Hand-over after the visit to a builder of pick-and-place machines.

They need a magnetically coupled rodless air cylinder to drive one horizontal axis. There is no room for a rod to come out at the end. We expect to build 3,000 a year.

**Duty**
- They use the 32 mm bore size throughout. Stroke is 300 mm, never short and at most 1.5 mm over.
- Top speed is 400 mm/s. The slider carries 10 kg, centred on it, and the weight bears on the cylinder. The machine's guide only stops the slider from turning.
- It must arrive softly at both ends, empty or fully loaded, and the fitter must be able to set this from outside.
- Air is filtered, 2 to 7 bar, with a 12 bar proof test. The hall is dusty, -10 to 60 °C.

**Overload**
- The slider must stay with the piston at the full thrust of 7 bar, also at 60 °C.
- If it hits something and the pull rises above that, it must let go without damage. The operator must then recover it with the machine's own 7 bar air, without opening the cylinder. A stop on the machine can hold the slider meanwhile.

**Fitting in**
- Each end sits in a 6 mm thick bracket, bored for an M26 x 1.5 threaded nose and clamped from outside. The brackets can be moved along the machine.
- The load plate has four M6 screws, 50 mm apart along the travel and 40 mm across.
- The air fittings are 1/8 inch, one at each end. Both hoses run along the same side, so the ports must line up within 10 degrees.
- Room is 510 mm overall length and 70 x 70 mm across, slider included, air fittings and load plate not. The axis above it can carry at most 2 kg of cylinder.

The designer's answer:

## What the brief comes down to

- **Thrust:** the 32 mm bore has 804 mm², so it gives 402 N at 5 bar, 563 N at 7 bar and 965 N on each cap at 12 bar.
- **Weight:** 10 kg is 98 N across the tube.
- **Stopping:** payload, slider and piston come to about 11 kg. At 0.4 m/s that is 11 × 0.4² / 2 = 0.88 J.
- **Coupling:** it must hold more than 563 N when hot, yet go back into register with less than 563 N. This window is the hardest part of the brief.

## Choices that set the layout

| Question | Chosen | Alternative | Why it loses |
|---|---|---|---|
| Holding the caps | Screwed into the tube | M6 tie rods beside the slider | With 1 mm clearance, width is 60 + 2 × 7 = 74 mm, over the 70 allowed |
| Tube wall | 1.5 mm | 0.8 mm | Brings the magnets closer, but the cap thread cuts 0.85 mm deep |
| Magnets per row | 3 | 2 | Scaled by count, holds about 480 N, less than 563 |
| | | 4 | Scaled by count, needs about 550 N to recouple, leaving almost nothing for friction |
| Lining up the ports | Timed threads, caps seated hard | One cap backed off to the right angle | Costs up to 0.75 mm, half the stroke tolerance, and leaves that cap without preload |

## Length, from the inside out

The tube is 390.7 mm: 300.7 of stroke, a 62 mm piston and two 14 mm cap spigots. The extra 0.7 puts the stroke near the middle of its 0 to +1.5 band. Each cap adds 17 mm to its mounting shoulder and 16 mm of nose, so the whole is 456.7 mm. At the end of travel the 80 mm slider stops 5 mm short of the cap, which leaves room for magnetic lag.

## Pulling through the wall

Piston and slider each carry three axially magnetised neodymium rings, 9 mm thick, between four 2.8 mm steel yokes. Like poles face across each yoke, and the outer row is reversed, so opposite poles face through the tube. Yoke to yoke the gap is 2.4 mm: 0.4 inside, 1.5 of wall, 0.5 outside. The yokes stand 0.1 mm proud of the brittle magnets on the tube side.

Estimated holding force is 715 N, or 650 N at 60 °C, which is 15 % above the thrust. Recoupling is estimated at 410 N. Tube, shaft and slider body are non-magnetic, so they do not short the rows.

## A tube that is cylinder, rail and beam

Stock 35 x 1.5 stainless tube comes with a finished bore. At 12 bar its hoop stress is 1.2 × 32 / 3 = 12.8 MPa. With 98 N midway between shoulders 424.7 mm apart, the moment is 10.4 N m and the stress 8 MPa.

The cap thread leaves only 0.65 mm of wall. The cap's O-ring therefore seals in plain bore, 10.8 mm in, and the threaded part sees no pressure. The thread's crests are opened to 33 mm and a 20 degree cone leads into the bore, so the piston seal, 32.9 mm when free, passes uncut.

Caps are tightened to 30 N m. At a torque factor of 0.2 that gives about 4.4 kN, against 965 N at proof pressure. With a pitch of 0.75 mm, 10 degrees is 0.02 mm of seat position. Caps are milled in a threaded bush and tube ends ground to master caps, which holds the ports within 5 degrees.

## Running surfaces

Two acetal rings, filled with PTFE, carry the slider. Each is 8.7 mm long on a 35 mm tube. With 98 N of load and an estimated 100 N of magnetic side pull, they see under 0.4 MPa. Ball bushings would need a hardened tube. Wipers outside the rings keep dust out and grease in. Two shorter rings carry the piston.

## Stopping softly

Rubber alone, with 2 mm to give, would need a mean of 440 N on top of the air's thrust. Instead, a 10 mm plunger on the piston enters a lip seal in the cap and shuts the main passage for the last 15 mm. That mean force falls to 0.88 / 0.015 = 59 N. Trapped air leaves past a needle set from outside, with nearly two turns of range. A circlip stops the needle from blowing out. On the return stroke, air folds the lip back. A 2 mm bumper takes the final contact.

The passage is 4 mm. At full speed air moves through it at 804 × 0.4 / 12.6 = 26 m/s.

## Pieces and how they are made

At 3,000 a year, bar work suits the round pieces. The slider's section repeats, so it earns an extrusion.

| Piece | Material | Process and what it asks |
|---|---|---|
| Tube | Stainless 304 | Sawn from drawn tube; ends tapped and ground, outside polished |
| End caps | Aluminium 6061-T6 | Turned, milled, anodised; thread reliefs |
| Mounting nuts | Steel 11SMnPb30 | Turned from hexagon bar, nickel-plated |
| Needles, plungers | Brass C360 | Turned; the plunger from hexagon bar |
| Piston shaft | Stainless 303 | Turned alike at both ends, ground |
| Piston ends, bearing holders | Aluminium 6061-T6 | Turned in two chuckings, anodised |
| Yokes | Steel DC01 | Blanked, ground flat, zinc-plated |
| Inner wear rings | Acetal | Moulded |
| Outer wear rings | Acetal | Turned for an even wall, then split |
| Slider body | Aluminium 6063-T6 | Hollow extrusion, bored, tapped, anodised |
| End washers | Stainless 304 | Blanked |
| Bumpers | Nitrile | Die-cut from sheet |

Magnets, seals, wipers, O-rings and circlips are bought. Magnets and wipers are made to our sizes. Hoses go only to the fixed caps, so none moves, and there are no cables.

## Putting it together

1. Stack the piston on its shaft in a press fixture, because like poles repel. Close it with the plungers and thread lock.
2. Load the slider from one end in reversed polarity, and close it with a washer and circlip.
3. Fit needles and seals to the caps. Screw on the first cap and push in the greased piston.
4. Pass the slider over the tube. It drives the piston against the cap; press on with about 410 N until the rows snap together.
5. Screw on the second cap, test for leaks, set the needles and add the nuts.

A new piston seal or wiper means breaking the thread lock of one cap.

## Check against the brief

- **Bore and stroke:** bore met, 32 mm. The stroke is 300.7 mm nominal, with 0.7 to spare below and 0.8 above. Whether the pieces' tolerances and the bumpers' give fit in that isn't shown; they must be added up before release. The scatter of the pieces is to be measured.
- **Room:** met, 456.7 x 60 x 60 mm in 510 x 70 x 70.
- **Mass:** met by estimate, about 1.7 kg from the volumes of the pieces, against 2 kg.
- **10 kg load:** met in the tube for the centred weight, with 8 MPa against a yield of about 205. The slider's rings see under 0.4 MPa at 0.4 m/s, or 0.16 MPa m/s, still to be compared with the limit of the chosen acetal grade. A collision at the load face also tips the slider, with 715 × 30 / 47.5 = 452 N more on one ring, or about 2 MPa in all. That, and wear when a tall payload brakes, are to be tested.
- **12 bar proof:** met in the plain tube, 12.8 MPa against about 205, and the caps stay seated, 965 N against 4.4 kN. The threaded wall is open: preload alone puts 4,400 / 70 = 63 MPa along it, and the thread flanks also spread it. That stress must be calculated before the tube is released; every unit is tested.
- **400 mm/s and soft stops:** to be tested, from empty to 10 kg.
- **Running at 2 bar and at -10 °C:** friction is to be tested.
- **Brackets, load plate and fittings:** met. The nut sits on full thread behind a 6 mm bracket, the four M6 holes are 50 x 40 mm apart, and each cap has a G1/8 port.
- **Port alignment:** 5 degrees at most by the timed threads; to be measured on the first units.
- **Holding at 7 bar and 60 °C:** to be tested. The 15 % margin is thin, because stronger magnets would be harder to recouple.
- **Release and recovery:** to be tested. With friction, recoupling needs about 5.5 bar, and more in the cold. The slider must be held by the machine's stop: a 40 mm cap would enter its 47 mm bore and strike the circlip's lugs. The rows can also catch two poles, 23.6 mm, off; how the operator notices and clears this needs a procedure before hand-over.
- **Dust:** wipers fitted; life is to be tested.

Two traits stay. The slider lags the piston by an estimated 2.6 mm at full thrust, so accurate positions need a stop on the machine. There is no brake.

design.py (build123d, millimetres) builds the pieces and their assembly, and ends with product, the parts list, where each made piece names the folder of its shop programs. Its other words: bodies: what moves as one, the first standing still; joins: how the copies of a body hold; joints: a tree, each at 0 in the pose drawn; holds_by: the pair that keeps a setting, or hand, or load; flexible: thin and springy; stops: copies that meet at the end of a range; couples: gears, screws, belts and cables; order: each copy with the way it comes from, and how far; show: about six seconds of the product at work; stands: false if it is held, hung or bolted down; mounted: what a wall, door or bench holds; carries: the load of its use; yearly: how many are made in a year; spec: the ratings, loads, sizes and flows of such a product; drives: what moves each axis; tools: tool points with their payload.

FILE: design.py
"""Magnetically coupled rodless air cylinder, basic type, 32 mm bore x 300 mm stroke."""
import math

from build123d import *


# Ratings
BORE = 32
STROKE = 300
STROKE_ALLOWANCE = 0.7  # the stroke is sold as 0 to +1.5, so the tube is cut this much over
FULL_STROKE = STROKE + STROKE_ALLOWANCE
USUAL_BAR, MOST_BAR, PROOF_BAR = 5, 7, 12
TOP_SPEED = 400  # mm/s
PAYLOAD_KG = 10
THRUST_PER_BAR = math.pi * BORE**2 / 40  # 80 N before friction, 563 N at 7 bar

EDGE = 0.5  # chamfer on outer edges and lead-ins
SMALL_EDGE = 0.3
FIT = 0.05  # play of a locating fit, taken off the shaft
RUNNING_PLAY = 0.2  # wear rings on and in the tube, and the caps' spigots in its bore
CORD, CORD_GLAND, CORD_GROOVE_W = 1.5, 1.2, 2  # O-rings, squeezed 17 to 20 %
DRILL_POINT = 118

# Tube
TUBE_D, TUBE_L = 35, 390 + STROKE_ALLOWANCE  # precision-drawn, non-magnetic cylinder tube 35 x 1.5; its bore comes finished, H9 and Ra 0.4
JOINT_D, JOINT_PITCH, JOINT_DEPTH = 33.7, 0.75, 8  # fine thread that takes the caps
MOUTH_D, MOUTH_DEPTH = 33, 9.2  # the thread's crests, wider than the free piston seal and O-rings
LEAD_ANGLE = 20  # of the cone from the mouth into the bore, and of the lead-in outside
BORE_LEAD_L = (MOUTH_D - BORE) / 2 / math.tan(math.radians(LEAD_ANGLE))
TUBE_TIP_D = TUBE_D - 2 * SMALL_EDGE  # under the wiper's lip, which the lead-in opens
TUBE_LEAD_L = SMALL_EDGE / math.tan(math.radians(LEAD_ANGLE))
PORT_TIMING = 5  # degrees at most between the two ports, with both caps home

# End cap: z = 0 at the mounting shoulder, +z toward the tube, port at +x
CAP_D, CAP_L, CAP_EDGE = 40, 17, 0.7
CAP_FLATS, COLLAR_W = 36, 3
NOSE_D, NOSE_PITCH, NOSE_L, NOSE_EDGE = 26, 1.5, 16, 1.2  # ISO 261 M26 x 1.5
REGISTER_L = 2
NOSE_RELIEF_D, NOSE_RELIEF_W = 24, 2.5
SPIGOT_D, SPIGOT_L = BORE - RUNNING_PLAY, 14
JOINT_RELIEF_D, JOINT_RELIEF_W, JOINT_L = 32.6, 1.5, 7
SPIGOT_GROOVE_D, SPIGOT_GROOVE_Z = BORE - 2 * CORD_GLAND, CAP_L + 10.8  # the O-ring seals in the plain bore, beyond thread and cone
TUBE_RING_BORE = 29.5
STOP_Z = CAP_L + SPIGOT_L  # the face that takes the piston's blow
RECESS_D, RECESS_Z = 24, STOP_Z - 2.5
CUSHION_BORE_D, CUSHION_BORE_Z = 12, 4
CUSHION_GROOVE_D, CUSHION_GROOVE_W, CUSHION_GROOVE_Z = 16, 4, STOP_Z - 8
PORT_Z = CAP_L / 2
PORT_D, PORT_PITCH, PORT_CORE_D = 9.73, 0.907, 8.8  # G1/8 (Rp 1/8), for R 1/8 taper fittings
PORT_THREAD_DEPTH, PORT_DEPTH, PORT_SINK_D, PORT_HOLE_D = 8, 9.4, 12, 4  # depths
BLEED_D, BLEED_R = 2.2, 10  # from the cushion chamber to the needle

# Cushion needle and its pocket opposite the port; _R is measured from the cap's axis
NEEDLE_D, NEEDLE_PITCH, NEEDLE_L = 4, 0.5, 10.5
NEEDLE_TIP_D, NEEDLE_STEM_D, NEEDLE_CONE_L = 1, 2.4, 2.7
NEEDLE_RELIEF_D, NEEDLE_RELIEF_W = 3.3, 1.3
NEEDLE_HEAD_D, NEEDLE_HEAD_Z = 7.4, 8  # the circlip catches the head all round
NEEDLE_GROOVE_D, NEEDLE_GROOVE_Z, NEEDLE_GROOVE_W, NEEDLE_CORD = 6, 8.5, 1.3, 1
NEEDLE_SLOT_L, NEEDLE_SLOT_W, NEEDLE_SLOT_DEPTH = 4, 1, 1.2  # for a 3 mm screwdriver
SEAT_D, SEAT_R = 1.5, 7.5
NEEDLE_CORE_D, NEEDLE_THREAD_R = NEEDLE_D - NEEDLE_PITCH, 8.5
GLAND_D, GLAND_R, GLAND_DRILL_D, GLAND_FLOOR_R = 7.6, 14.6, 7.5, 14.1  # the floor lies 0.4 under the shut needle's head
GLAND_MOUTH_D, GLAND_LEAD_ANGLE = 7.9, 30
POCKET_D, POCKET_R, POCKET_GROOVE_R = 8, 17.9, 18
NEEDLE_SHUT_R = SEAT_R - NEEDLE_CONE_L * (SEAT_D - NEEDLE_TIP_D) / (NEEDLE_STEM_D - NEEDLE_TIP_D)  # its tip, on the seat
NEEDLE_TRAVEL = POCKET_GROOVE_R - NEEDLE_L - NEEDLE_SHUT_R  # nearly two turns, up to the circlip

# Mounting nut
NUT_AF, NUT_T, NUT_BEVEL = 32, 7, 30

# Magnetic coupling. It lets go at about 715 N (650 N at 60 C), above the thrust of 7 bar, and 410 N, or 5.5 bar with friction, brings it back into register.
# Axially magnetised rings, like poles facing across each yoke, the outer row reversed
MAGNETS, MAGNET_T, MAGNET_EDGE, YOKE_T = 3, 9, 0.3, 2.8
POLE_PITCH = MAGNET_T + YOKE_T
STACK_L = MAGNETS * POLE_PITCH + YOKE_T
INNER_MAGNET_D, INNER_MAGNET_BORE = 31, 8.2
INNER_YOKE_D, INNER_YOKE_BORE = 31.2, 8.1
OUTER_MAGNET_D, OUTER_MAGNET_BORE = 46.8, 36.2
OUTER_YOKE_D, OUTER_YOKE_BORE = 46.8, 36

# Piston
PISTON_L = TUBE_L - 2 * SPIGOT_L - FULL_STROKE  # over the bumpers
BUMPER_D, BUMPER_BORE, BUMPER_T = 30, 10.6, 2  # 90 Shore A
PISTON_END_D, PISTON_END_BORE = 31.4, 8
PISTON_END_L = (PISTON_L - STACK_L) / 2 - BUMPER_T
HUB_D, HUB_L = 11, 1.7  # lower than the bumper, so that the plunger clamps it
INNER_RING_SEAT_D, INNER_RING_SEAT_L = 29, 4
PISTON_GROOVE_D, PISTON_GROOVE_W, PISTON_GROOVE_Z = 24, 3.4, 5.1
SHAFT_RING_SEAT_D = PISTON_END_BORE + 2 * CORD_GLAND
SHAFT_D, SHAFT_L, SHAFT_BODY_L = PISTON_END_BORE - FIT, 78, 57
SHAFT_THREAD_D, SHAFT_PITCH, SHAFT_RELIEF_D, SHAFT_RELIEF_W, SHAFT_EDGE = 6, 1, 4.6, 2, 0.7
PLUNGER_D, PLUNGER_L, PLUNGER_AF, PLUNGER_FLANGE_T = 10, 22, 14, 2  # it cushions the last 15 mm
PLUNGER_LEAD_L, PLUNGER_TIP_D = 1.5, 8.6
PLUNGER_THREAD_DEPTH, PLUNGER_HOLE_DEPTH = 10, 13
RING_END_PLAY, RING_GAP = 0.3, 1.5  # the wear rings are split

# Slider
SLIDER_W, SLIDER_L, SLIDER_R, SLIDER_BORE = 60, 80, 3, 47
LOAD_HOLES = (50, 40)  # along and across
LOAD_D, LOAD_PITCH, LOAD_THREAD_DEPTH, LOAD_HOLE_DEPTH, LOAD_SINK_D = 6, 1, 8, 10, 7  # M6
CIRCLIP_EDGE = 4
WASHER_D, WASHER_BORE, WASHER_T = 46.8, 39, 1
HOLDER_D, HOLDER_BORE, HOLDER_L = SLIDER_BORE - FIT, 36, 14
OUTER_RING_SEAT_D, OUTER_RING_SEAT_L = 38.4, 9  # the two rings bear under 0.4 MPa from the payload and the magnets' side pull
OUTER_RING_D, OUTER_RING_BORE, OUTER_RING_L = OUTER_RING_SEAT_D - FIT, TUBE_D + RUNNING_PLAY, OUTER_RING_SEAT_L - RING_END_PLAY
GREASE_GROOVE_D, GREASE_GROOVE_W = 35.8, 0.9
GREASE_GROOVE_Z = (OUTER_RING_L - GREASE_GROOVE_W) / 2
WIPER_SEAT_D, WIPER_SEAT_L = 42, 4
HOLDER_STEP_D, HOLDER_STEP_L = 43, 1.1  # its O-ring takes up the end play of the stack

# Circlips to DIN 472: thickness, lug height, back width, plier hole, gap, groove diameter, groove width
SLIDER_CLIP = dict(t=1.75, lug=6.4, back=4.4, hole=2.5, gap=7.3, groove=49.5, slot=1.85)
NEEDLE_CLIP = dict(t=0.8, lug=2.4, back=1.1, hole=1, gap=2.4, groove=8.4, slot=0.9)  # keeps the needle from blowing out

# Seals and wiper, drawn at their free size
PISTON_SEAL_W, PISTON_SEAL_GRIP = 3, 0.45
CUSHION_SEAL_W, CUSHION_SEAL_GRIP = 3.6, 0.3
WIPER_L, WIPER_GRIP = 5.2, 0.2

AXIS_Z = SLIDER_W / 2
SLIDER_X = 30
PORT_TURN = 31  # from straight up toward the front
NUT_GAPS, NUT_TURNS = (4, 2), (33, 43)
NEEDLE_LIFT = NEEDLE_PITCH  # one turn open


def half_section(*corners):
    """Half of a round piece's section, from (diameter, z) corners."""
    with BuildSketch(Plane.XZ) as half:
        with BuildLine():
            Polyline(*[(d / 2, z) for d, z in corners], close=True)
        make_face()
    return half.sketch


def band(inner_d, outer_d, z, width):
    """The section of a groove or recess that starts at z."""
    return half_section((inner_d, z), (outer_d, z), (outer_d, z + width), (inner_d, z + width))


def rims(part, d, *levels):
    """The circular edges of diameter d at these heights."""
    return [e for e in part.edges().filter_by(GeomType.CIRCLE) if abs(2 * e.radius - d) < 0.01 and any(abs(e.arc_center.Z - z) < 0.01 for z in levels)]


def plain_ring(d, bore, thickness, edge=0):
    with BuildPart() as ring:
        with BuildSketch():
            Circle(d / 2)
            Circle(bore / 2, mode=Mode.SUBTRACT)
        extrude(amount=thickness)
        if edge:
            chamfer(ring.edges().filter_by(GeomType.CIRCLE), edge)
    return ring.part


def o_ring(bore, cord):
    with BuildPart() as ring:
        Torus((bore + cord) / 2, cord / 2)
    return ring.part


def circlip(t, lug, back, hole, gap, groove, slot):
    outer = groove / 2
    reach, across = outer - lug + hole, gap / 2 + hole
    turn = math.asin(across / reach)
    with BuildPart() as ring:
        with BuildSketch() as flat:
            Circle(outer + back)
            with Locations((0, -0.2 * back)):
                Circle(outer - 0.8 * back, mode=Mode.SUBTRACT)  # the ring thins toward its lugs
            with Locations(Location((0, 0, 0), (0, 0, math.degrees(turn)))):
                with Locations((-gap / 4, -outer)):
                    Rectangle(2 * hole + gap / 2, 2 * lug)
            mirror(about=Plane.YZ)
            Circle(outer, mode=Mode.INTERSECT)
            Rectangle(gap, 2 * outer, align=(Align.CENTER, Align.MAX), mode=Mode.SUBTRACT)
            fillet(flat.vertices(), 0.2 * back)
            with Locations(*[(side * across, -reach * math.cos(turn)) for side in (-1, 1)]):
                Circle(hole / 2, mode=Mode.SUBTRACT)  # for the pliers
        extrude(amount=t)
    return ring.part


def make_tube():
    end = TUBE_L / 2
    with BuildPart() as tube:
        revolve(half_section((BORE, 0), (TUBE_D, 0), (TUBE_D, end - TUBE_LEAD_L), (TUBE_TIP_D, end), (BORE, end)), Axis.Z)
        # Mouth, with its cone into the bore, and the thread
        revolve(half_section((0, end), (MOUTH_D, end), (MOUTH_D, end - MOUTH_DEPTH), (BORE, end - MOUTH_DEPTH - BORE_LEAD_L), (0, end - MOUTH_DEPTH - BORE_LEAD_L)),
                Axis.Z, mode=Mode.SUBTRACT)
        revolve(band(0, JOINT_D, end - JOINT_DEPTH, JOINT_DEPTH), Axis.Z, mode=Mode.SUBTRACT)
        mirror(about=Plane.XY)
    return tube.part


def make_end_cap():
    cone = 1 / math.tan(math.radians(DRILL_POINT / 2)) / 2  # height of a drill's cone for each mm of diameter
    port_side = Plane.YZ.offset(CAP_D / 2).shift_origin((CAP_D / 2, 0, PORT_Z))
    needle_axis = Plane((0, 0, PORT_Z), x_dir=(0, 0, 1), z_dir=(-1, 0, 0))
    with BuildPart() as cap:
        revolve(half_section((0, -NOSE_L), (NOSE_D, -NOSE_L), (NOSE_D, 0), (CAP_D, 0), (CAP_D, CAP_L), (JOINT_D, CAP_L), (JOINT_D, CAP_L + JOINT_L),
                             (SPIGOT_D, CAP_L + JOINT_L), (SPIGOT_D, STOP_Z), (0, STOP_Z)), Axis.Z)
        chamfer(rims(cap, NOSE_D, -NOSE_L), NOSE_EDGE)
        chamfer(rims(cap, CAP_D, 0, CAP_L), CAP_EDGE)
        chamfer(rims(cap, JOINT_D, CAP_L + JOINT_L) + rims(cap, SPIGOT_D, STOP_Z), EDGE)
        # Thread reliefs and the O-ring groove
        revolve(band(JOINT_RELIEF_D, CAP_D, CAP_L, JOINT_RELIEF_W), Axis.Z, mode=Mode.SUBTRACT)
        revolve(band(NOSE_RELIEF_D, CAP_D, -REGISTER_L - NOSE_RELIEF_W, NOSE_RELIEF_W), Axis.Z, mode=Mode.SUBTRACT)
        revolve(band(SPIGOT_GROOVE_D, CAP_D, SPIGOT_GROOVE_Z, CORD_GROOVE_W), Axis.Z, mode=Mode.SUBTRACT)
        # Recess, cushion bore and seal groove
        revolve(half_section((0, CUSHION_BORE_Z - cone * CUSHION_BORE_D), (CUSHION_BORE_D, CUSHION_BORE_Z), (CUSHION_BORE_D, RECESS_Z), (RECESS_D, RECESS_Z),
                             (RECESS_D, STOP_Z), (0, STOP_Z)), Axis.Z, mode=Mode.SUBTRACT)
        chamfer(rims(cap, CUSHION_BORE_D, RECESS_Z) + rims(cap, RECESS_D, STOP_Z), EDGE)
        revolve(band(0, CUSHION_GROOVE_D, CUSHION_GROOVE_Z, CUSHION_GROOVE_W), Axis.Z, mode=Mode.SUBTRACT)
        # Spanner flats, up to the collar
        with BuildSketch():
            Rectangle(2 * CAP_D, 2 * CAP_D)
            Rectangle(2 * CAP_D, CAP_FLATS, mode=Mode.SUBTRACT)
        extrude(amount=CAP_L - COLLAR_W, mode=Mode.SUBTRACT)
        # Air port
        with Locations(port_side):
            CounterSinkHole(PORT_D / 2, PORT_SINK_D / 2, PORT_THREAD_DEPTH, 90)
            Hole(PORT_CORE_D / 2, PORT_DEPTH)
            Hole(PORT_HOLE_D / 2, CAP_D / 2)
        # Needle pocket: seat, O-ring bore, thread and circlip groove
        lead = (GLAND_MOUTH_D - GLAND_D) / 2 / math.tan(math.radians(GLAND_LEAD_ANGLE))
        pocket = half_section((0, 0), (SEAT_D, 0), (SEAT_D, SEAT_R), (NEEDLE_CORE_D, SEAT_R), (NEEDLE_CORE_D, NEEDLE_THREAD_R), (NEEDLE_D, NEEDLE_THREAD_R),
                              (NEEDLE_D, GLAND_FLOOR_R), (GLAND_DRILL_D, GLAND_FLOOR_R), (GLAND_DRILL_D, GLAND_R), (GLAND_D, GLAND_R), (GLAND_D, POCKET_R - lead),
                              (GLAND_MOUTH_D, POCKET_R), (POCKET_D, POCKET_R), (POCKET_D, CAP_D), (0, CAP_D))
        for cut in pocket, band(0, NEEDLE_CLIP["groove"], POCKET_GROOVE_R, NEEDLE_CLIP["slot"]):
            revolve(needle_axis * cut, Axis(needle_axis.origin, needle_axis.z_dir), mode=Mode.SUBTRACT)
        # Bleed hole
        with Locations((-BLEED_R, 0, RECESS_Z)):
            Hole(BLEED_D / 2, RECESS_Z - PORT_Z)
    return cap.part


def make_mounting_nut():
    corners = NUT_AF / math.cos(math.radians(30))
    drop = (corners - NUT_AF + 2 * EDGE) / 2 * math.tan(math.radians(NUT_BEVEL))
    with BuildPart() as nut:
        with BuildSketch():
            RegularPolygon(NUT_AF / 2, 6, major_radius=False)
        extrude(amount=NUT_T)
        revolve(half_section((NOSE_D, 0), (NUT_AF - EDGE, 0), (corners + EDGE, drop), (corners + EDGE, NUT_T - drop), (NUT_AF - EDGE, NUT_T), (NOSE_D, NUT_T)),
                Axis.Z, mode=Mode.INTERSECT)
        chamfer(rims(nut, NOSE_D, 0, NUT_T), SMALL_EDGE)
    return nut.part


def make_cushion_needle():
    with BuildPart() as needle:
        revolve(half_section((0, 0), (NEEDLE_TIP_D, 0), (NEEDLE_STEM_D, NEEDLE_CONE_L), (NEEDLE_D, NEEDLE_CONE_L), (NEEDLE_D, NEEDLE_HEAD_Z),
                             (NEEDLE_HEAD_D, NEEDLE_HEAD_Z), (NEEDLE_HEAD_D, NEEDLE_L), (0, NEEDLE_L)), Axis.Z)
        chamfer(rims(needle, NEEDLE_D, NEEDLE_CONE_L), SMALL_EDGE)
        revolve(band(NEEDLE_RELIEF_D, POCKET_D, NEEDLE_HEAD_Z - NEEDLE_RELIEF_W, NEEDLE_RELIEF_W), Axis.Z, mode=Mode.SUBTRACT)
        revolve(band(NEEDLE_GROOVE_D, POCKET_D, NEEDLE_GROOVE_Z, NEEDLE_GROOVE_W), Axis.Z, mode=Mode.SUBTRACT)
        with BuildSketch(Plane.XY.offset(NEEDLE_L)):
            SlotOverall(NEEDLE_SLOT_L, NEEDLE_SLOT_W)
        extrude(amount=-NEEDLE_SLOT_DEPTH, mode=Mode.SUBTRACT)
    return needle.part


def make_piston_shaft():
    shoulder, end = SHAFT_BODY_L / 2, SHAFT_L / 2
    with BuildPart() as shaft:
        revolve(half_section((0, 0), (SHAFT_D, 0), (SHAFT_D, shoulder), (SHAFT_THREAD_D, shoulder), (SHAFT_THREAD_D, end), (0, end)), Axis.Z)
        chamfer(rims(shaft, SHAFT_D, shoulder), EDGE)
        chamfer(rims(shaft, SHAFT_THREAD_D, end), SHAFT_EDGE)
        revolve(band(SHAFT_RELIEF_D, SHAFT_D, shoulder, SHAFT_RELIEF_W), Axis.Z, mode=Mode.SUBTRACT)
        mirror(about=Plane.XY)
    return shaft.part


def make_piston_end():
    """z = 0 against the end yoke. Both ends are alike: one groove takes the seal, the other holds grease."""
    top = PISTON_END_L + HUB_L
    with BuildPart() as end:
        revolve(half_section((PISTON_END_BORE, 0), (INNER_RING_SEAT_D, 0), (INNER_RING_SEAT_D, INNER_RING_SEAT_L), (PISTON_END_D, INNER_RING_SEAT_L),
                             (PISTON_END_D, PISTON_END_L), (HUB_D, PISTON_END_L), (HUB_D, top), (PISTON_END_BORE, top)), Axis.Z)
        revolve(band(PISTON_GROOVE_D, BORE, PISTON_GROOVE_Z, PISTON_GROOVE_W), Axis.Z, mode=Mode.SUBTRACT)
        revolve(band(0, SHAFT_RING_SEAT_D, 0, CORD_GROOVE_W), Axis.Z, mode=Mode.SUBTRACT)
        chamfer(rims(end, PISTON_END_D, PISTON_END_L) + rims(end, INNER_RING_SEAT_D, 0), EDGE)
        chamfer(rims(end, HUB_D, top) + rims(end, SHAFT_RING_SEAT_D, 0), SMALL_EDGE)
    return end.part


def make_cushion_plunger():
    """The nut that clamps the piston; its round end shuts the cushion seal."""
    with BuildPart() as plunger:
        with BuildSketch():
            RegularPolygon(PLUNGER_AF / 2, 6, major_radius=False)
        extrude(amount=PLUNGER_FLANGE_T)
        revolve(half_section((0, 0), (PLUNGER_D, 0), (PLUNGER_D, PLUNGER_L - PLUNGER_LEAD_L), (PLUNGER_TIP_D, PLUNGER_L), (0, PLUNGER_L)), Axis.Z)
        with Locations(-Plane.XY):
            CounterSinkHole(SHAFT_THREAD_D / 2, SHAFT_THREAD_D / 2 + SMALL_EDGE, PLUNGER_THREAD_DEPTH, 90)
            Hole((SHAFT_THREAD_D - SHAFT_PITCH) / 2, PLUNGER_HOLE_DEPTH)
    return plunger.part


def make_bumper():
    return plain_ring(BUMPER_D, BUMPER_BORE, BUMPER_T)


def make_inner_yoke():
    return plain_ring(INNER_YOKE_D, INNER_YOKE_BORE, YOKE_T)


def make_outer_yoke():
    return plain_ring(OUTER_YOKE_D, OUTER_YOKE_BORE, YOKE_T)


def make_inner_magnet():
    return plain_ring(INNER_MAGNET_D, INNER_MAGNET_BORE, MAGNET_T, MAGNET_EDGE)


def make_outer_magnet():
    return plain_ring(OUTER_MAGNET_D, OUTER_MAGNET_BORE, MAGNET_T, MAGNET_EDGE)


def make_inner_wear_ring():
    with BuildPart() as ring:
        with BuildSketch():
            Circle((BORE - RUNNING_PLAY) / 2)
            Circle((INNER_RING_SEAT_D + FIT) / 2, mode=Mode.SUBTRACT)
            Rectangle(BORE, RING_GAP, align=(Align.MAX, Align.CENTER), mode=Mode.SUBTRACT)
        extrude(amount=INNER_RING_SEAT_L - RING_END_PLAY)
    return ring.part


def make_outer_wear_ring():
    """The split feeds its groove from the grease that is packed round the tube between the wipers."""
    with BuildPart() as ring:
        revolve(band(OUTER_RING_BORE, OUTER_RING_D, 0, OUTER_RING_L), Axis.Z)
        chamfer(rims(ring, OUTER_RING_BORE, OUTER_RING_L) + rims(ring, OUTER_RING_D, OUTER_RING_L), SMALL_EDGE)
        revolve(band(0, GREASE_GROOVE_D, GREASE_GROOVE_Z, GREASE_GROOVE_W), Axis.Z, mode=Mode.SUBTRACT)
        with BuildSketch():
            Rectangle(OUTER_RING_D, RING_GAP, align=(Align.MAX, Align.CENTER))
        extrude(amount=OUTER_RING_L, mode=Mode.SUBTRACT)
    return ring.part


def make_end_washer():
    return plain_ring(WASHER_D, WASHER_BORE, WASHER_T)


def make_slider_body():
    """The bore runs along z, the load face looks toward +x."""
    groove_z = SLIDER_L / 2 - CIRCLIP_EDGE
    with BuildPart() as body:
        with BuildSketch():
            RectangleRounded(SLIDER_W, SLIDER_W, SLIDER_R)
            Circle(SLIDER_BORE / 2, mode=Mode.SUBTRACT)
        extrude(amount=SLIDER_L / 2, both=True)
        chamfer(body.faces().filter_by(Plane.XY).edges(), EDGE)
        for z in -groove_z, groove_z - SLIDER_CLIP["slot"]:
            revolve(band(0, SLIDER_CLIP["groove"], z, SLIDER_CLIP["slot"]), Axis.Z, mode=Mode.SUBTRACT)
        with Locations(Plane((SLIDER_W / 2, 0, 0), x_dir=(0, 0, 1), z_dir=(1, 0, 0))):
            with GridLocations(*LOAD_HOLES, 2, 2):
                CounterSinkHole(LOAD_D / 2, LOAD_SINK_D / 2, LOAD_THREAD_DEPTH, 90)
                Hole((LOAD_D - LOAD_PITCH) / 2, LOAD_HOLE_DEPTH)
    return body.part


def make_bearing_holder():
    """z = 0 toward the end yoke."""
    with BuildPart() as holder:
        revolve(band(HOLDER_BORE, HOLDER_D, 0, HOLDER_L), Axis.Z)
        revolve(band(HOLDER_STEP_D, SLIDER_BORE, 0, HOLDER_STEP_L), Axis.Z, mode=Mode.SUBTRACT)
        revolve(band(0, OUTER_RING_SEAT_D, 0, OUTER_RING_SEAT_L), Axis.Z, mode=Mode.SUBTRACT)
        revolve(band(0, WIPER_SEAT_D, HOLDER_L - WIPER_SEAT_L, WIPER_SEAT_L), Axis.Z, mode=Mode.SUBTRACT)
        chamfer(rims(holder, HOLDER_D, HOLDER_L) + rims(holder, OUTER_RING_SEAT_D, 0) + rims(holder, WIPER_SEAT_D, HOLDER_L), EDGE)
    return holder.part


def make_piston_seal():
    """A compact double-acting seal: a waisted web under a round crown."""
    root, crown, half = PISTON_GROOVE_D / 2, BORE / 2 + PISTON_SEAL_GRIP, PISTON_SEAL_W / 2
    with BuildPart() as seal:
        with BuildSketch(Plane.XZ):
            with Locations(((root + crown) / 2, 0)):
                RectangleRounded(crown - root, PISTON_SEAL_W, 0.8 * half)
            with Locations(*[((root + crown) / 2, side * 1.1 * half) for side in (-1, 1)]):
                Circle(half / 2, mode=Mode.SUBTRACT)
        revolve(axis=Axis.Z)
    return seal.part


def make_cushion_seal():
    """Lips toward the piston: trapped air presses them shut, incoming air folds them back."""
    inner, outer, w = PLUNGER_D - 2 * CUSHION_SEAL_GRIP, CUSHION_GROOVE_D + 2 * CUSHION_SEAL_GRIP, CUSHION_SEAL_W
    middle = (inner + outer) / 2
    with BuildPart() as seal:
        revolve(half_section((inner + 1.2, 0), (outer - 0.8, 0), (outer, w - 0.8), (outer - 0.6, w), (outer - 1.6, w), (middle, w / 2), (inner + 2, w), (inner + 1.2, w),
                             (inner, w - 0.8)), Axis.Z)
    return seal.part


def make_wiper():
    lip, heel, outer = TUBE_D - 2 * WIPER_GRIP, HOLDER_BORE + 0.4, WIPER_SEAT_D + WIPER_GRIP
    with BuildPart() as wiper:
        revolve(half_section((heel, 0), (outer, 0), (outer, WIPER_SEAT_L), (WASHER_BORE - 0.5, WIPER_SEAT_L), (heel + 1.6, WIPER_SEAT_L - 1), (lip + 1.2, WIPER_L),
                             (lip, WIPER_L), (heel, WIPER_SEAT_L / 2)), Axis.Z)
    return wiper.part


def make_slider_circlip():
    return circlip(**SLIDER_CLIP)


def make_needle_circlip():
    return circlip(**NEEDLE_CLIP)


def make_tube_o_ring():
    return o_ring(TUBE_RING_BORE, CORD)


def make_shaft_o_ring():
    return o_ring(PISTON_END_BORE, CORD)


def make_holder_o_ring():
    return o_ring(HOLDER_STEP_D, CORD)


def make_needle_o_ring():
    return o_ring(NEEDLE_GROOVE_D, NEEDLE_CORD)


def on_axis(x, way=1, turn=0):
    """A place on the tube's axis: z points along it by way, x is turned from straight up toward the front."""
    a = math.radians(turn)
    return Plane((x, 0, AXIS_Z), x_dir=(0, -math.sin(a), math.cos(a)), z_dir=(way, 0, 0)).location


def both_sides(distance, turn=0):
    """Two places that face outward, left and right of the slider's middle."""
    return [on_axis(SLIDER_X + way * distance, way, turn) for way in SIDES]


SIDES = (-1, 1)
SHOULDER_X = TUBE_L / 2 + CAP_L
CAPS = [on_axis(way * SHOULDER_X, -way, PORT_TURN) for way in SIDES]
POCKETS = [cap * Location((0, 0, PORT_Z), (0, -90, 0)) for cap in CAPS]
NEEDLES = [pocket * Pos(0, 0, NEEDLE_SHUT_R + NEEDLE_LIFT) for pocket in POCKETS]
YOKES = [on_axis(SLIDER_X - STACK_L / 2 + k * POLE_PITCH) for k in range(MAGNETS + 1)]
RINGS = [yoke * Pos(0, 0, YOKE_T) for yoke in YOKES[:-1]]
PISTON_ENDS = both_sides(STACK_L / 2)
CLIP_X = SLIDER_L / 2 - CIRCLIP_EDGE - SLIDER_CLIP["t"]
HOLDER_X = CLIP_X - WASHER_T - HOLDER_L
HOLDERS = both_sides(HOLDER_X)

if __name__ == "__main__":
    assembly = Compound(children=[
        on_axis(0) * make_tube(),  # Tube-1
        *[cap * make_end_cap() for cap in CAPS],  # End cap
        *[on_axis(way * (SHOULDER_X + gap), way, turn) * make_mounting_nut() for way, gap, turn in zip(SIDES, NUT_GAPS, NUT_TURNS)],  # Mounting nut
        *[cap * Pos(0, 0, SPIGOT_GROOVE_Z + CORD_GROOVE_W / 2) * make_tube_o_ring() for cap in CAPS],  # Tube O-ring
        *[cap * Pos(0, 0, CUSHION_GROOVE_Z) * make_cushion_seal() for cap in CAPS],  # Cushion seal
        *[needle * make_cushion_needle() for needle in NEEDLES],  # Cushion needle
        *[needle * Pos(0, 0, NEEDLE_GROOVE_Z + NEEDLE_GROOVE_W / 2) * make_needle_o_ring() for needle in NEEDLES],  # Needle O-ring
        *[pocket * Pos(0, 0, POCKET_GROOVE_R) * make_needle_circlip() for pocket in POCKETS],  # Needle circlip
        on_axis(SLIDER_X) * make_piston_shaft(),  # Piston shaft-1
        *[place * make_inner_yoke() for place in YOKES],  # Inner yoke
        *[place * make_inner_magnet() for place in RINGS],  # Inner magnet
        *[end * make_piston_end() for end in PISTON_ENDS],  # Piston end
        *[end * Pos(0, 0, RING_END_PLAY / 2) * make_inner_wear_ring() for end in PISTON_ENDS],  # Inner wear ring
        *[end * Pos(0, 0, CORD_GROOVE_W / 2) * make_shaft_o_ring() for end in PISTON_ENDS],  # Shaft O-ring
        PISTON_ENDS[0] * Pos(0, 0, PISTON_GROOVE_Z + PISTON_GROOVE_W / 2) * make_piston_seal(),  # Piston seal-1
        *[end * Pos(0, 0, PISTON_END_L) * make_bumper() for end in PISTON_ENDS],  # Bumper
        *[end * Pos(0, 0, PISTON_END_L + HUB_L) * make_cushion_plunger() for end in PISTON_ENDS],  # Cushion plunger
        on_axis(SLIDER_X) * make_slider_body(),  # Slider body-1
        *[place * make_outer_yoke() for place in YOKES],  # Outer yoke
        *[place * make_outer_magnet() for place in RINGS],  # Outer magnet
        *[holder * make_bearing_holder() for holder in HOLDERS],  # Bearing holder
        *[holder * Pos(0, 0, RING_END_PLAY / 2) * make_outer_wear_ring() for holder in HOLDERS],  # Outer wear ring
        *[place * make_holder_o_ring() for place in both_sides((STACK_L / 2 + HOLDER_X + HOLDER_STEP_L) / 2)],  # Holder O-ring
        *[holder * Pos(0, 0, HOLDER_L - WIPER_SEAT_L) * make_wiper() for holder in HOLDERS],  # Wiper
        *[holder * Pos(0, 0, HOLDER_L) * make_end_washer() for holder in HOLDERS],  # End washer
        *[place * make_slider_circlip() for place in both_sides(CLIP_X, 90)],  # Slider circlip
    ])


def copies(name, count=2):
    return [f"{name}-{k + 1}" for k in range(count)]


def thread(male, d, pitch, start, end):
    return {"male": male, "d": d, "pitch": pitch, "from": list(start), "to": list(end)}


def made(folder, material, finish, *threads):
    return {"folder": folder, "material": material, "finish": finish, **({"threads": list(threads)} if threads else {})}


def put(copy, way, travel):
    return {"put": [copy], "from": list(way), "travel": travel}


def point(place, x=0, y=0, z=0):
    return [round(v, 3) for v in (place * Pos(x, y, z)).position]


def row(side, way, travel):
    """Yokes and magnets in turn."""
    names = [f"{side} {kind}-{k + 1}" for k in range(MAGNETS + 1) for kind in ("yoke", "magnet")][:-1]
    return [put(name, way, travel) for name in names]


LEFT, RIGHT = (-1, 0, 0), (1, 0, 0)
ENDS = ((1, LEFT, RIGHT), (2, RIGHT, LEFT))  # number, outward, inward
NEEDLE_WAY = [round(v, 6) for v in Plane(POCKETS[0]).z_dir]
TRAVEL = [-FULL_STROKE / 2 - SLIDER_X, FULL_STROKE / 2 - SLIDER_X]
NEEDLE_TURNS = [-360 * NEEDLE_LIFT / NEEDLE_PITCH, 360 * (NEEDLE_TRAVEL - NEEDLE_LIFT) / NEEDLE_PITCH]

product = {
    "name": "Magnetically coupled rodless pneumatic cylinder, 32 mm bore x 300 mm stroke",
    "yearly": 3000,
    "pieces": {
        "Tube": made("tube", "stainless steel 304", "polished stainless steel",
                     *[thread(False, JOINT_D, JOINT_PITCH, (0, 0, way * TUBE_L / 2), (0, 0, way * (TUBE_L / 2 - JOINT_DEPTH))) for way in SIDES]),
        "End cap": made("end_cap", "aluminium 6061-T6", "silver anodised aluminium",
                        thread(True, JOINT_D, JOINT_PITCH, (0, 0, CAP_L + JOINT_RELIEF_W), (0, 0, CAP_L + JOINT_L)),
                        thread(True, NOSE_D, NOSE_PITCH, (0, 0, -REGISTER_L - NOSE_RELIEF_W), (0, 0, -NOSE_L)),
                        thread(False, PORT_D, PORT_PITCH, (CAP_D / 2, 0, PORT_Z), (CAP_D / 2 - PORT_THREAD_DEPTH, 0, PORT_Z)),
                        thread(False, NEEDLE_D, NEEDLE_PITCH, (-GLAND_FLOOR_R, 0, PORT_Z), (-NEEDLE_THREAD_R, 0, PORT_Z))),
        "Mounting nut": made("mounting_nut", "free-cutting steel 11SMnPb30", "nickel", thread(False, NOSE_D, NOSE_PITCH, (0, 0, 0), (0, 0, NUT_T))),
        "Cushion needle": made("cushion_needle", "brass C360", "brass", thread(True, NEEDLE_D, NEEDLE_PITCH, (0, 0, NEEDLE_HEAD_Z - NEEDLE_RELIEF_W), (0, 0, NEEDLE_CONE_L))),
        "Piston shaft": made("piston_shaft", "stainless steel 303", "stainless steel",
                             *[thread(True, SHAFT_THREAD_D, SHAFT_PITCH, (0, 0, way * (SHAFT_BODY_L / 2 + SHAFT_RELIEF_W)), (0, 0, way * SHAFT_L / 2)) for way in SIDES]),
        "Piston end": made("piston_end", "aluminium 6061-T6", "silver anodised aluminium"),
        "Cushion plunger": made("cushion_plunger", "brass C360", "brass", thread(False, SHAFT_THREAD_D, SHAFT_PITCH, (0, 0, 0), (0, 0, PLUNGER_THREAD_DEPTH))),
        "Bumper": made("bumper", "rubber NBR", "black rubber"),
        "Inner yoke": made("inner_yoke", "steel DC01", "zinc steel"),
        "Outer yoke": made("outer_yoke", "steel DC01", "zinc steel"),
        # The wear rings are a bearing grade of acetal, filled with PTFE
        "Inner wear ring": {**made("inner_wear_ring", "acetal (POM)", "white plastic"), "flexible": True},
        "Outer wear ring": {**made("outer_wear_ring", "acetal (POM)", "white plastic"), "flexible": True},
        "Slider body": made("slider_body", "aluminium 6063-T6", "silver anodised aluminium"),
        "Bearing holder": made("bearing_holder", "aluminium 6061-T6", "silver anodised aluminium"),
        "End washer": made("end_washer", "stainless steel 304", "stainless steel"),
        # The magnets and the wiper are bought to size from their makers; they are not stock sizes.
        "Inner magnet": {"bought": f"ring magnet {INNER_MAGNET_D} x {INNER_MAGNET_BORE} x {MAGNET_T}, N42H, ground to 0.05, magnetised along, neodymium",
                         "material": "neodymium magnet", "finish": "nickel", "grams": 47.3},
        "Outer magnet": {"bought": f"ring magnet {OUTER_MAGNET_D} x {OUTER_MAGNET_BORE} x {MAGNET_T}, N42H, ground to 0.05, magnetised along, neodymium",
                         "material": "neodymium magnet", "finish": "nickel", "grams": 46.5},
        "Piston seal": {"bought": f"pneumatic piston seal {BORE} x {PISTON_GROOVE_D} x {PISTON_SEAL_W}, double-acting, NBR", "material": "rubber NBR", "finish": "black rubber", "grams": 1.2},
        "Cushion seal": {"bought": f"pneumatic cushion lip seal {PLUNGER_D} x {CUSHION_GROOVE_D} x {CUSHION_SEAL_W}, NBR", "material": "rubber NBR", "finish": "black rubber", "grams": 0.4},
        "Wiper": {"bought": f"wiper ring {TUBE_D} x {WIPER_SEAT_D} x {WIPER_SEAT_L}, NBR", "material": "rubber NBR", "finish": "black rubber", "grams": 1.9},
        "Tube O-ring": {"bought": f"ORING {TUBE_RING_BORE}x{CORD}", "material": "rubber NBR"},
        "Shaft O-ring": {"bought": "ORING 8x1.5", "material": "rubber NBR"},
        "Holder O-ring": {"bought": "ORING 43x1.5", "material": "rubber NBR"},
        "Needle O-ring": {"bought": "ORING 6x1", "material": "rubber NBR"},
        "Slider circlip": {"bought": "bore circlip DIN 472 47 x 1.75, groove 49.5 x 1.85", "material": "spring steel", "finish": "blackened spring steel", "grams": 6.6, "flexible": True},
        "Needle circlip": {"bought": "bore circlip DIN 472 8 x 0.8, groove 8.4 x 0.9", "material": "spring steel", "finish": "blackened spring steel", "grams": 0.14, "flexible": True},
    },
    "bodies": {
        "frame": ["Tube-1"],
        "piston": ["Piston shaft-1", "Piston seal-1", *copies("Inner yoke", MAGNETS + 1), *copies("Inner magnet", MAGNETS),
                   *[c for name in ("Piston end", "Inner wear ring", "Shaft O-ring", "Bumper", "Cushion plunger") for c in copies(name)]],
        "slider": ["Slider body-1", *copies("Outer yoke", MAGNETS + 1), *copies("Outer magnet", MAGNETS),
                   *[c for name in ("Bearing holder", "Outer wear ring", "Holder O-ring", "Wiper", "End washer", "Slider circlip") for c in copies(name)]],
        **{f"needle {k}": [f"Cushion needle-{k}", f"Needle O-ring-{k}"] for k in (1, 2)},
    },
    # The threads carry these joins, and the glue is only their thread lock. Plungers take 1.5 N m.
    # Both caps are screwed home on the tube's ends with 30 N m (4.4 kN, against 965 N at proof pressure). The threads are timed:
    # each cap is milled in a threaded bush, and the tube's ends are ground to master caps, so the ports come in line within PORT_TIMING.
    "joins": [[*pair, "glue"] for k in (1, 2) for pair in ((f"End cap-{k}", "Tube-1"), (f"Cushion plunger-{k}", "Piston shaft-1"))],
    "joints": [
        # The round piston is also free to spin in the bore, which does no work
        {"name": "stroke", "type": "slide", "on": "frame", "moves": "piston", "at": [SLIDER_X, 0, AXIS_Z], "axis": [1, 0, 0], "range": TRAVEL},
        # The slider rides on the outside of the tube and rolls without end, until the machine's own guide holds it.
        {"name": "slider", "type": "turn-slide", "on": "frame", "moves": "slider", "at": [SLIDER_X, 0, AXIS_Z], "axis": [1, 0, 0], "range": {"slide": TRAVEL}},
        *[{"name": f"cushion {k}", "type": "screw", "on": "frame", "moves": f"needle {k}", "at": point(needle), "axis": NEEDLE_WAY, "pitch": NEEDLE_PITCH,
           "range": NEEDLE_TURNS, "holds_by": [f"Needle O-ring-{k}", f"End cap-{k}"]} for k, needle in enumerate(NEEDLES, 1)],
    ],
    # No teeth and no contact: each of the four inner yokes pulls the outer yoke that faces it through the tube's wall.
    # The slider lags by 2.6 mm at full thrust and breaks away under an overload
    "couples": [{"follows": "slider.slide", "drive": "stroke", "ratio": 1, "between": ["Outer yoke-3", "Inner yoke-3"]}],
    "stops": [
        *[{"joint": "stroke", "at": at, "between": [f"Bumper-{k}", f"End cap-{k}"]} for k, at in enumerate(TRAVEL, 1)],
        *[{"joint": f"cushion {k}", "at": at, "between": [f"Cushion needle-{k}", f"{stop}-{k}"]} for k in (1, 2) for at, stop in zip(NEEDLE_TURNS, ("End cap", "Needle circlip"))],
    ],
    # Supply: filtered air at 2 to 7 bar, one line to each port from the machine's 5/2 valve. There are no cables, boards or sensors.
    "drives": [{"joint": "stroke", "by": ["Tube-1", "Piston end-1"], "rated": round(USUAL_BAR * THRUST_PER_BAR), "peak": round(MOST_BAR * THRUST_PER_BAR),
                "speed": TOP_SPEED, "brake": False}],
    "tools": [{"on": "Slider body-1", "at": [SLIDER_X, 0, AXIS_Z + SLIDER_W / 2], "payload_kg": PAYLOAD_KG}],
    # Like poles repel, so both rows are loaded in a press fixture, with their marked north ends opposed; piston and slider are greased before they meet the tube.
    "order": [
        *[{"group": f"piston end {k}", "steps": [{"put": [f"Piston end-{k}"]}, put(f"Inner wear ring-{k}", inward, 10), put(f"Shaft O-ring-{k}", inward, 10),
                                                 *[put("Piston seal-1", outward, 15)] * (k == 1)]} for k, outward, inward in ENDS],
        {"group": "piston", "steps": [
            {"put": ["Piston shaft-1"]}, put("@piston end 1", LEFT, 30), put("Bumper-1", LEFT, 20), put("Cushion plunger-1", LEFT, 20), *row("Inner", RIGHT, 70),
            put("@piston end 2", RIGHT, 30), put("Bumper-2", RIGHT, 20), put("Cushion plunger-2", RIGHT, 20)]},
        *[{"group": f"holder {k}", "steps": [{"put": [f"Bearing holder-{k}"]}, put(f"Outer wear ring-{k}", inward, 12), put(f"Holder O-ring-{k}", inward, 10),
                                             put(f"Wiper-{k}", outward, 10)]} for k, outward, inward in ENDS],
        {"group": "slider", "steps": [
            {"put": ["Slider body-1"]}, put("Slider circlip-1", LEFT, 15), put("End washer-1", RIGHT, 85), put("@holder 1", RIGHT, 85), *row("Outer", RIGHT, 70),
            put("@holder 2", RIGHT, 30), put("End washer-2", RIGHT, 15), put("Slider circlip-2", RIGHT, 15)]},
        *[step for k, outward, inward in ENDS for step in (
            {"group": f"needle {k}", "steps": [{"put": [f"Cushion needle-{k}"]}, put(f"Needle O-ring-{k}", [-v for v in NEEDLE_WAY], 10)]},
            {"group": f"cap {k}", "steps": [{"put": [f"End cap-{k}"]}, put(f"Cushion seal-{k}", inward, 15), put(f"Tube O-ring-{k}", inward, 10),
                                            put(f"@needle {k}", NEEDLE_WAY, 20), put(f"Needle circlip-{k}", NEEDLE_WAY, 10)]})],
        # The first cap backs the piston. The slider drives the piston against it, is pressed on with 410 N until the rows snap into register
        # at the end of the stroke, and draws the piston back with it; then the second cap shuts the tube.
        {"put": ["Tube-1"]}, put("@cap 1", LEFT, 20), put("@piston", RIGHT, 230),
        {"put": ["@slider"], "path": [[TRAVEL[0], 0, 0], [TUBE_L + SLIDER_L / 2, 0, 0]]},
        put("@cap 2", RIGHT, 20),
        *[put(f"Mounting nut-{k}", outward, 20) for k, outward, inward in ENDS],
    ],
    "show": [{"move": {"stroke": TRAVEL[1]}, "seconds": 0.8}, {"move": {"stroke": TRAVEL[0]}, "seconds": 1.4}, {"move": {"stroke": TRAVEL[1]}, "seconds": 1.4},
             {"move": {"stroke": 0}, "seconds": 0.8}, {"move": {"slider.turn": 90}, "seconds": 0.8}, {"move": {"slider.turn": 0}, "seconds": 0.8}],
    "carries": [{"on": ["Slider body-1"], "newtons": round(9.81 * PAYLOAD_KG)}],
    "stands": False,
    "mounted": copies("End cap"),  # through the machine's own brackets, which the nuts clamp; until then the nuts turn freely on the noses
    "spec": {
        "size": [2 * (SHOULDER_X + NOSE_L), SLIDER_W, SLIDER_W],
        "grams": round(1350 + 1.4 * STROKE),
        "celsius": [-10, 60],
        "mates": [["End cap-1", "G1/8"], ["End cap-2", "G1/8"], ["End cap-1", "M26x1.5"], ["Slider body-1", "M6"]],
        "work": [{"drive": "stroke", "by": "fluid", "out": "slider.slide", "travel": STROKE, "newtons": round(USUAL_BAR * THRUST_PER_BAR), "rated": round(MOST_BAR * THRUST_PER_BAR)}],
        "loads": [{"in": "Tube-1", "bar": PROOF_BAR}, {"on": "Slider body-1", "newtons": round(9.81 * PAYLOAD_KG), "way": [0, 0, -1]}],
        "flows": [{"of": "air", "bar": MOST_BAR, "in": point(cap, CAP_D / 2 - 3, 0, PORT_Z), "out": point(cap, 0, 0, STOP_Z + 20), "bore": PORT_HOLE_D} for cap in CAPS],
    },
}
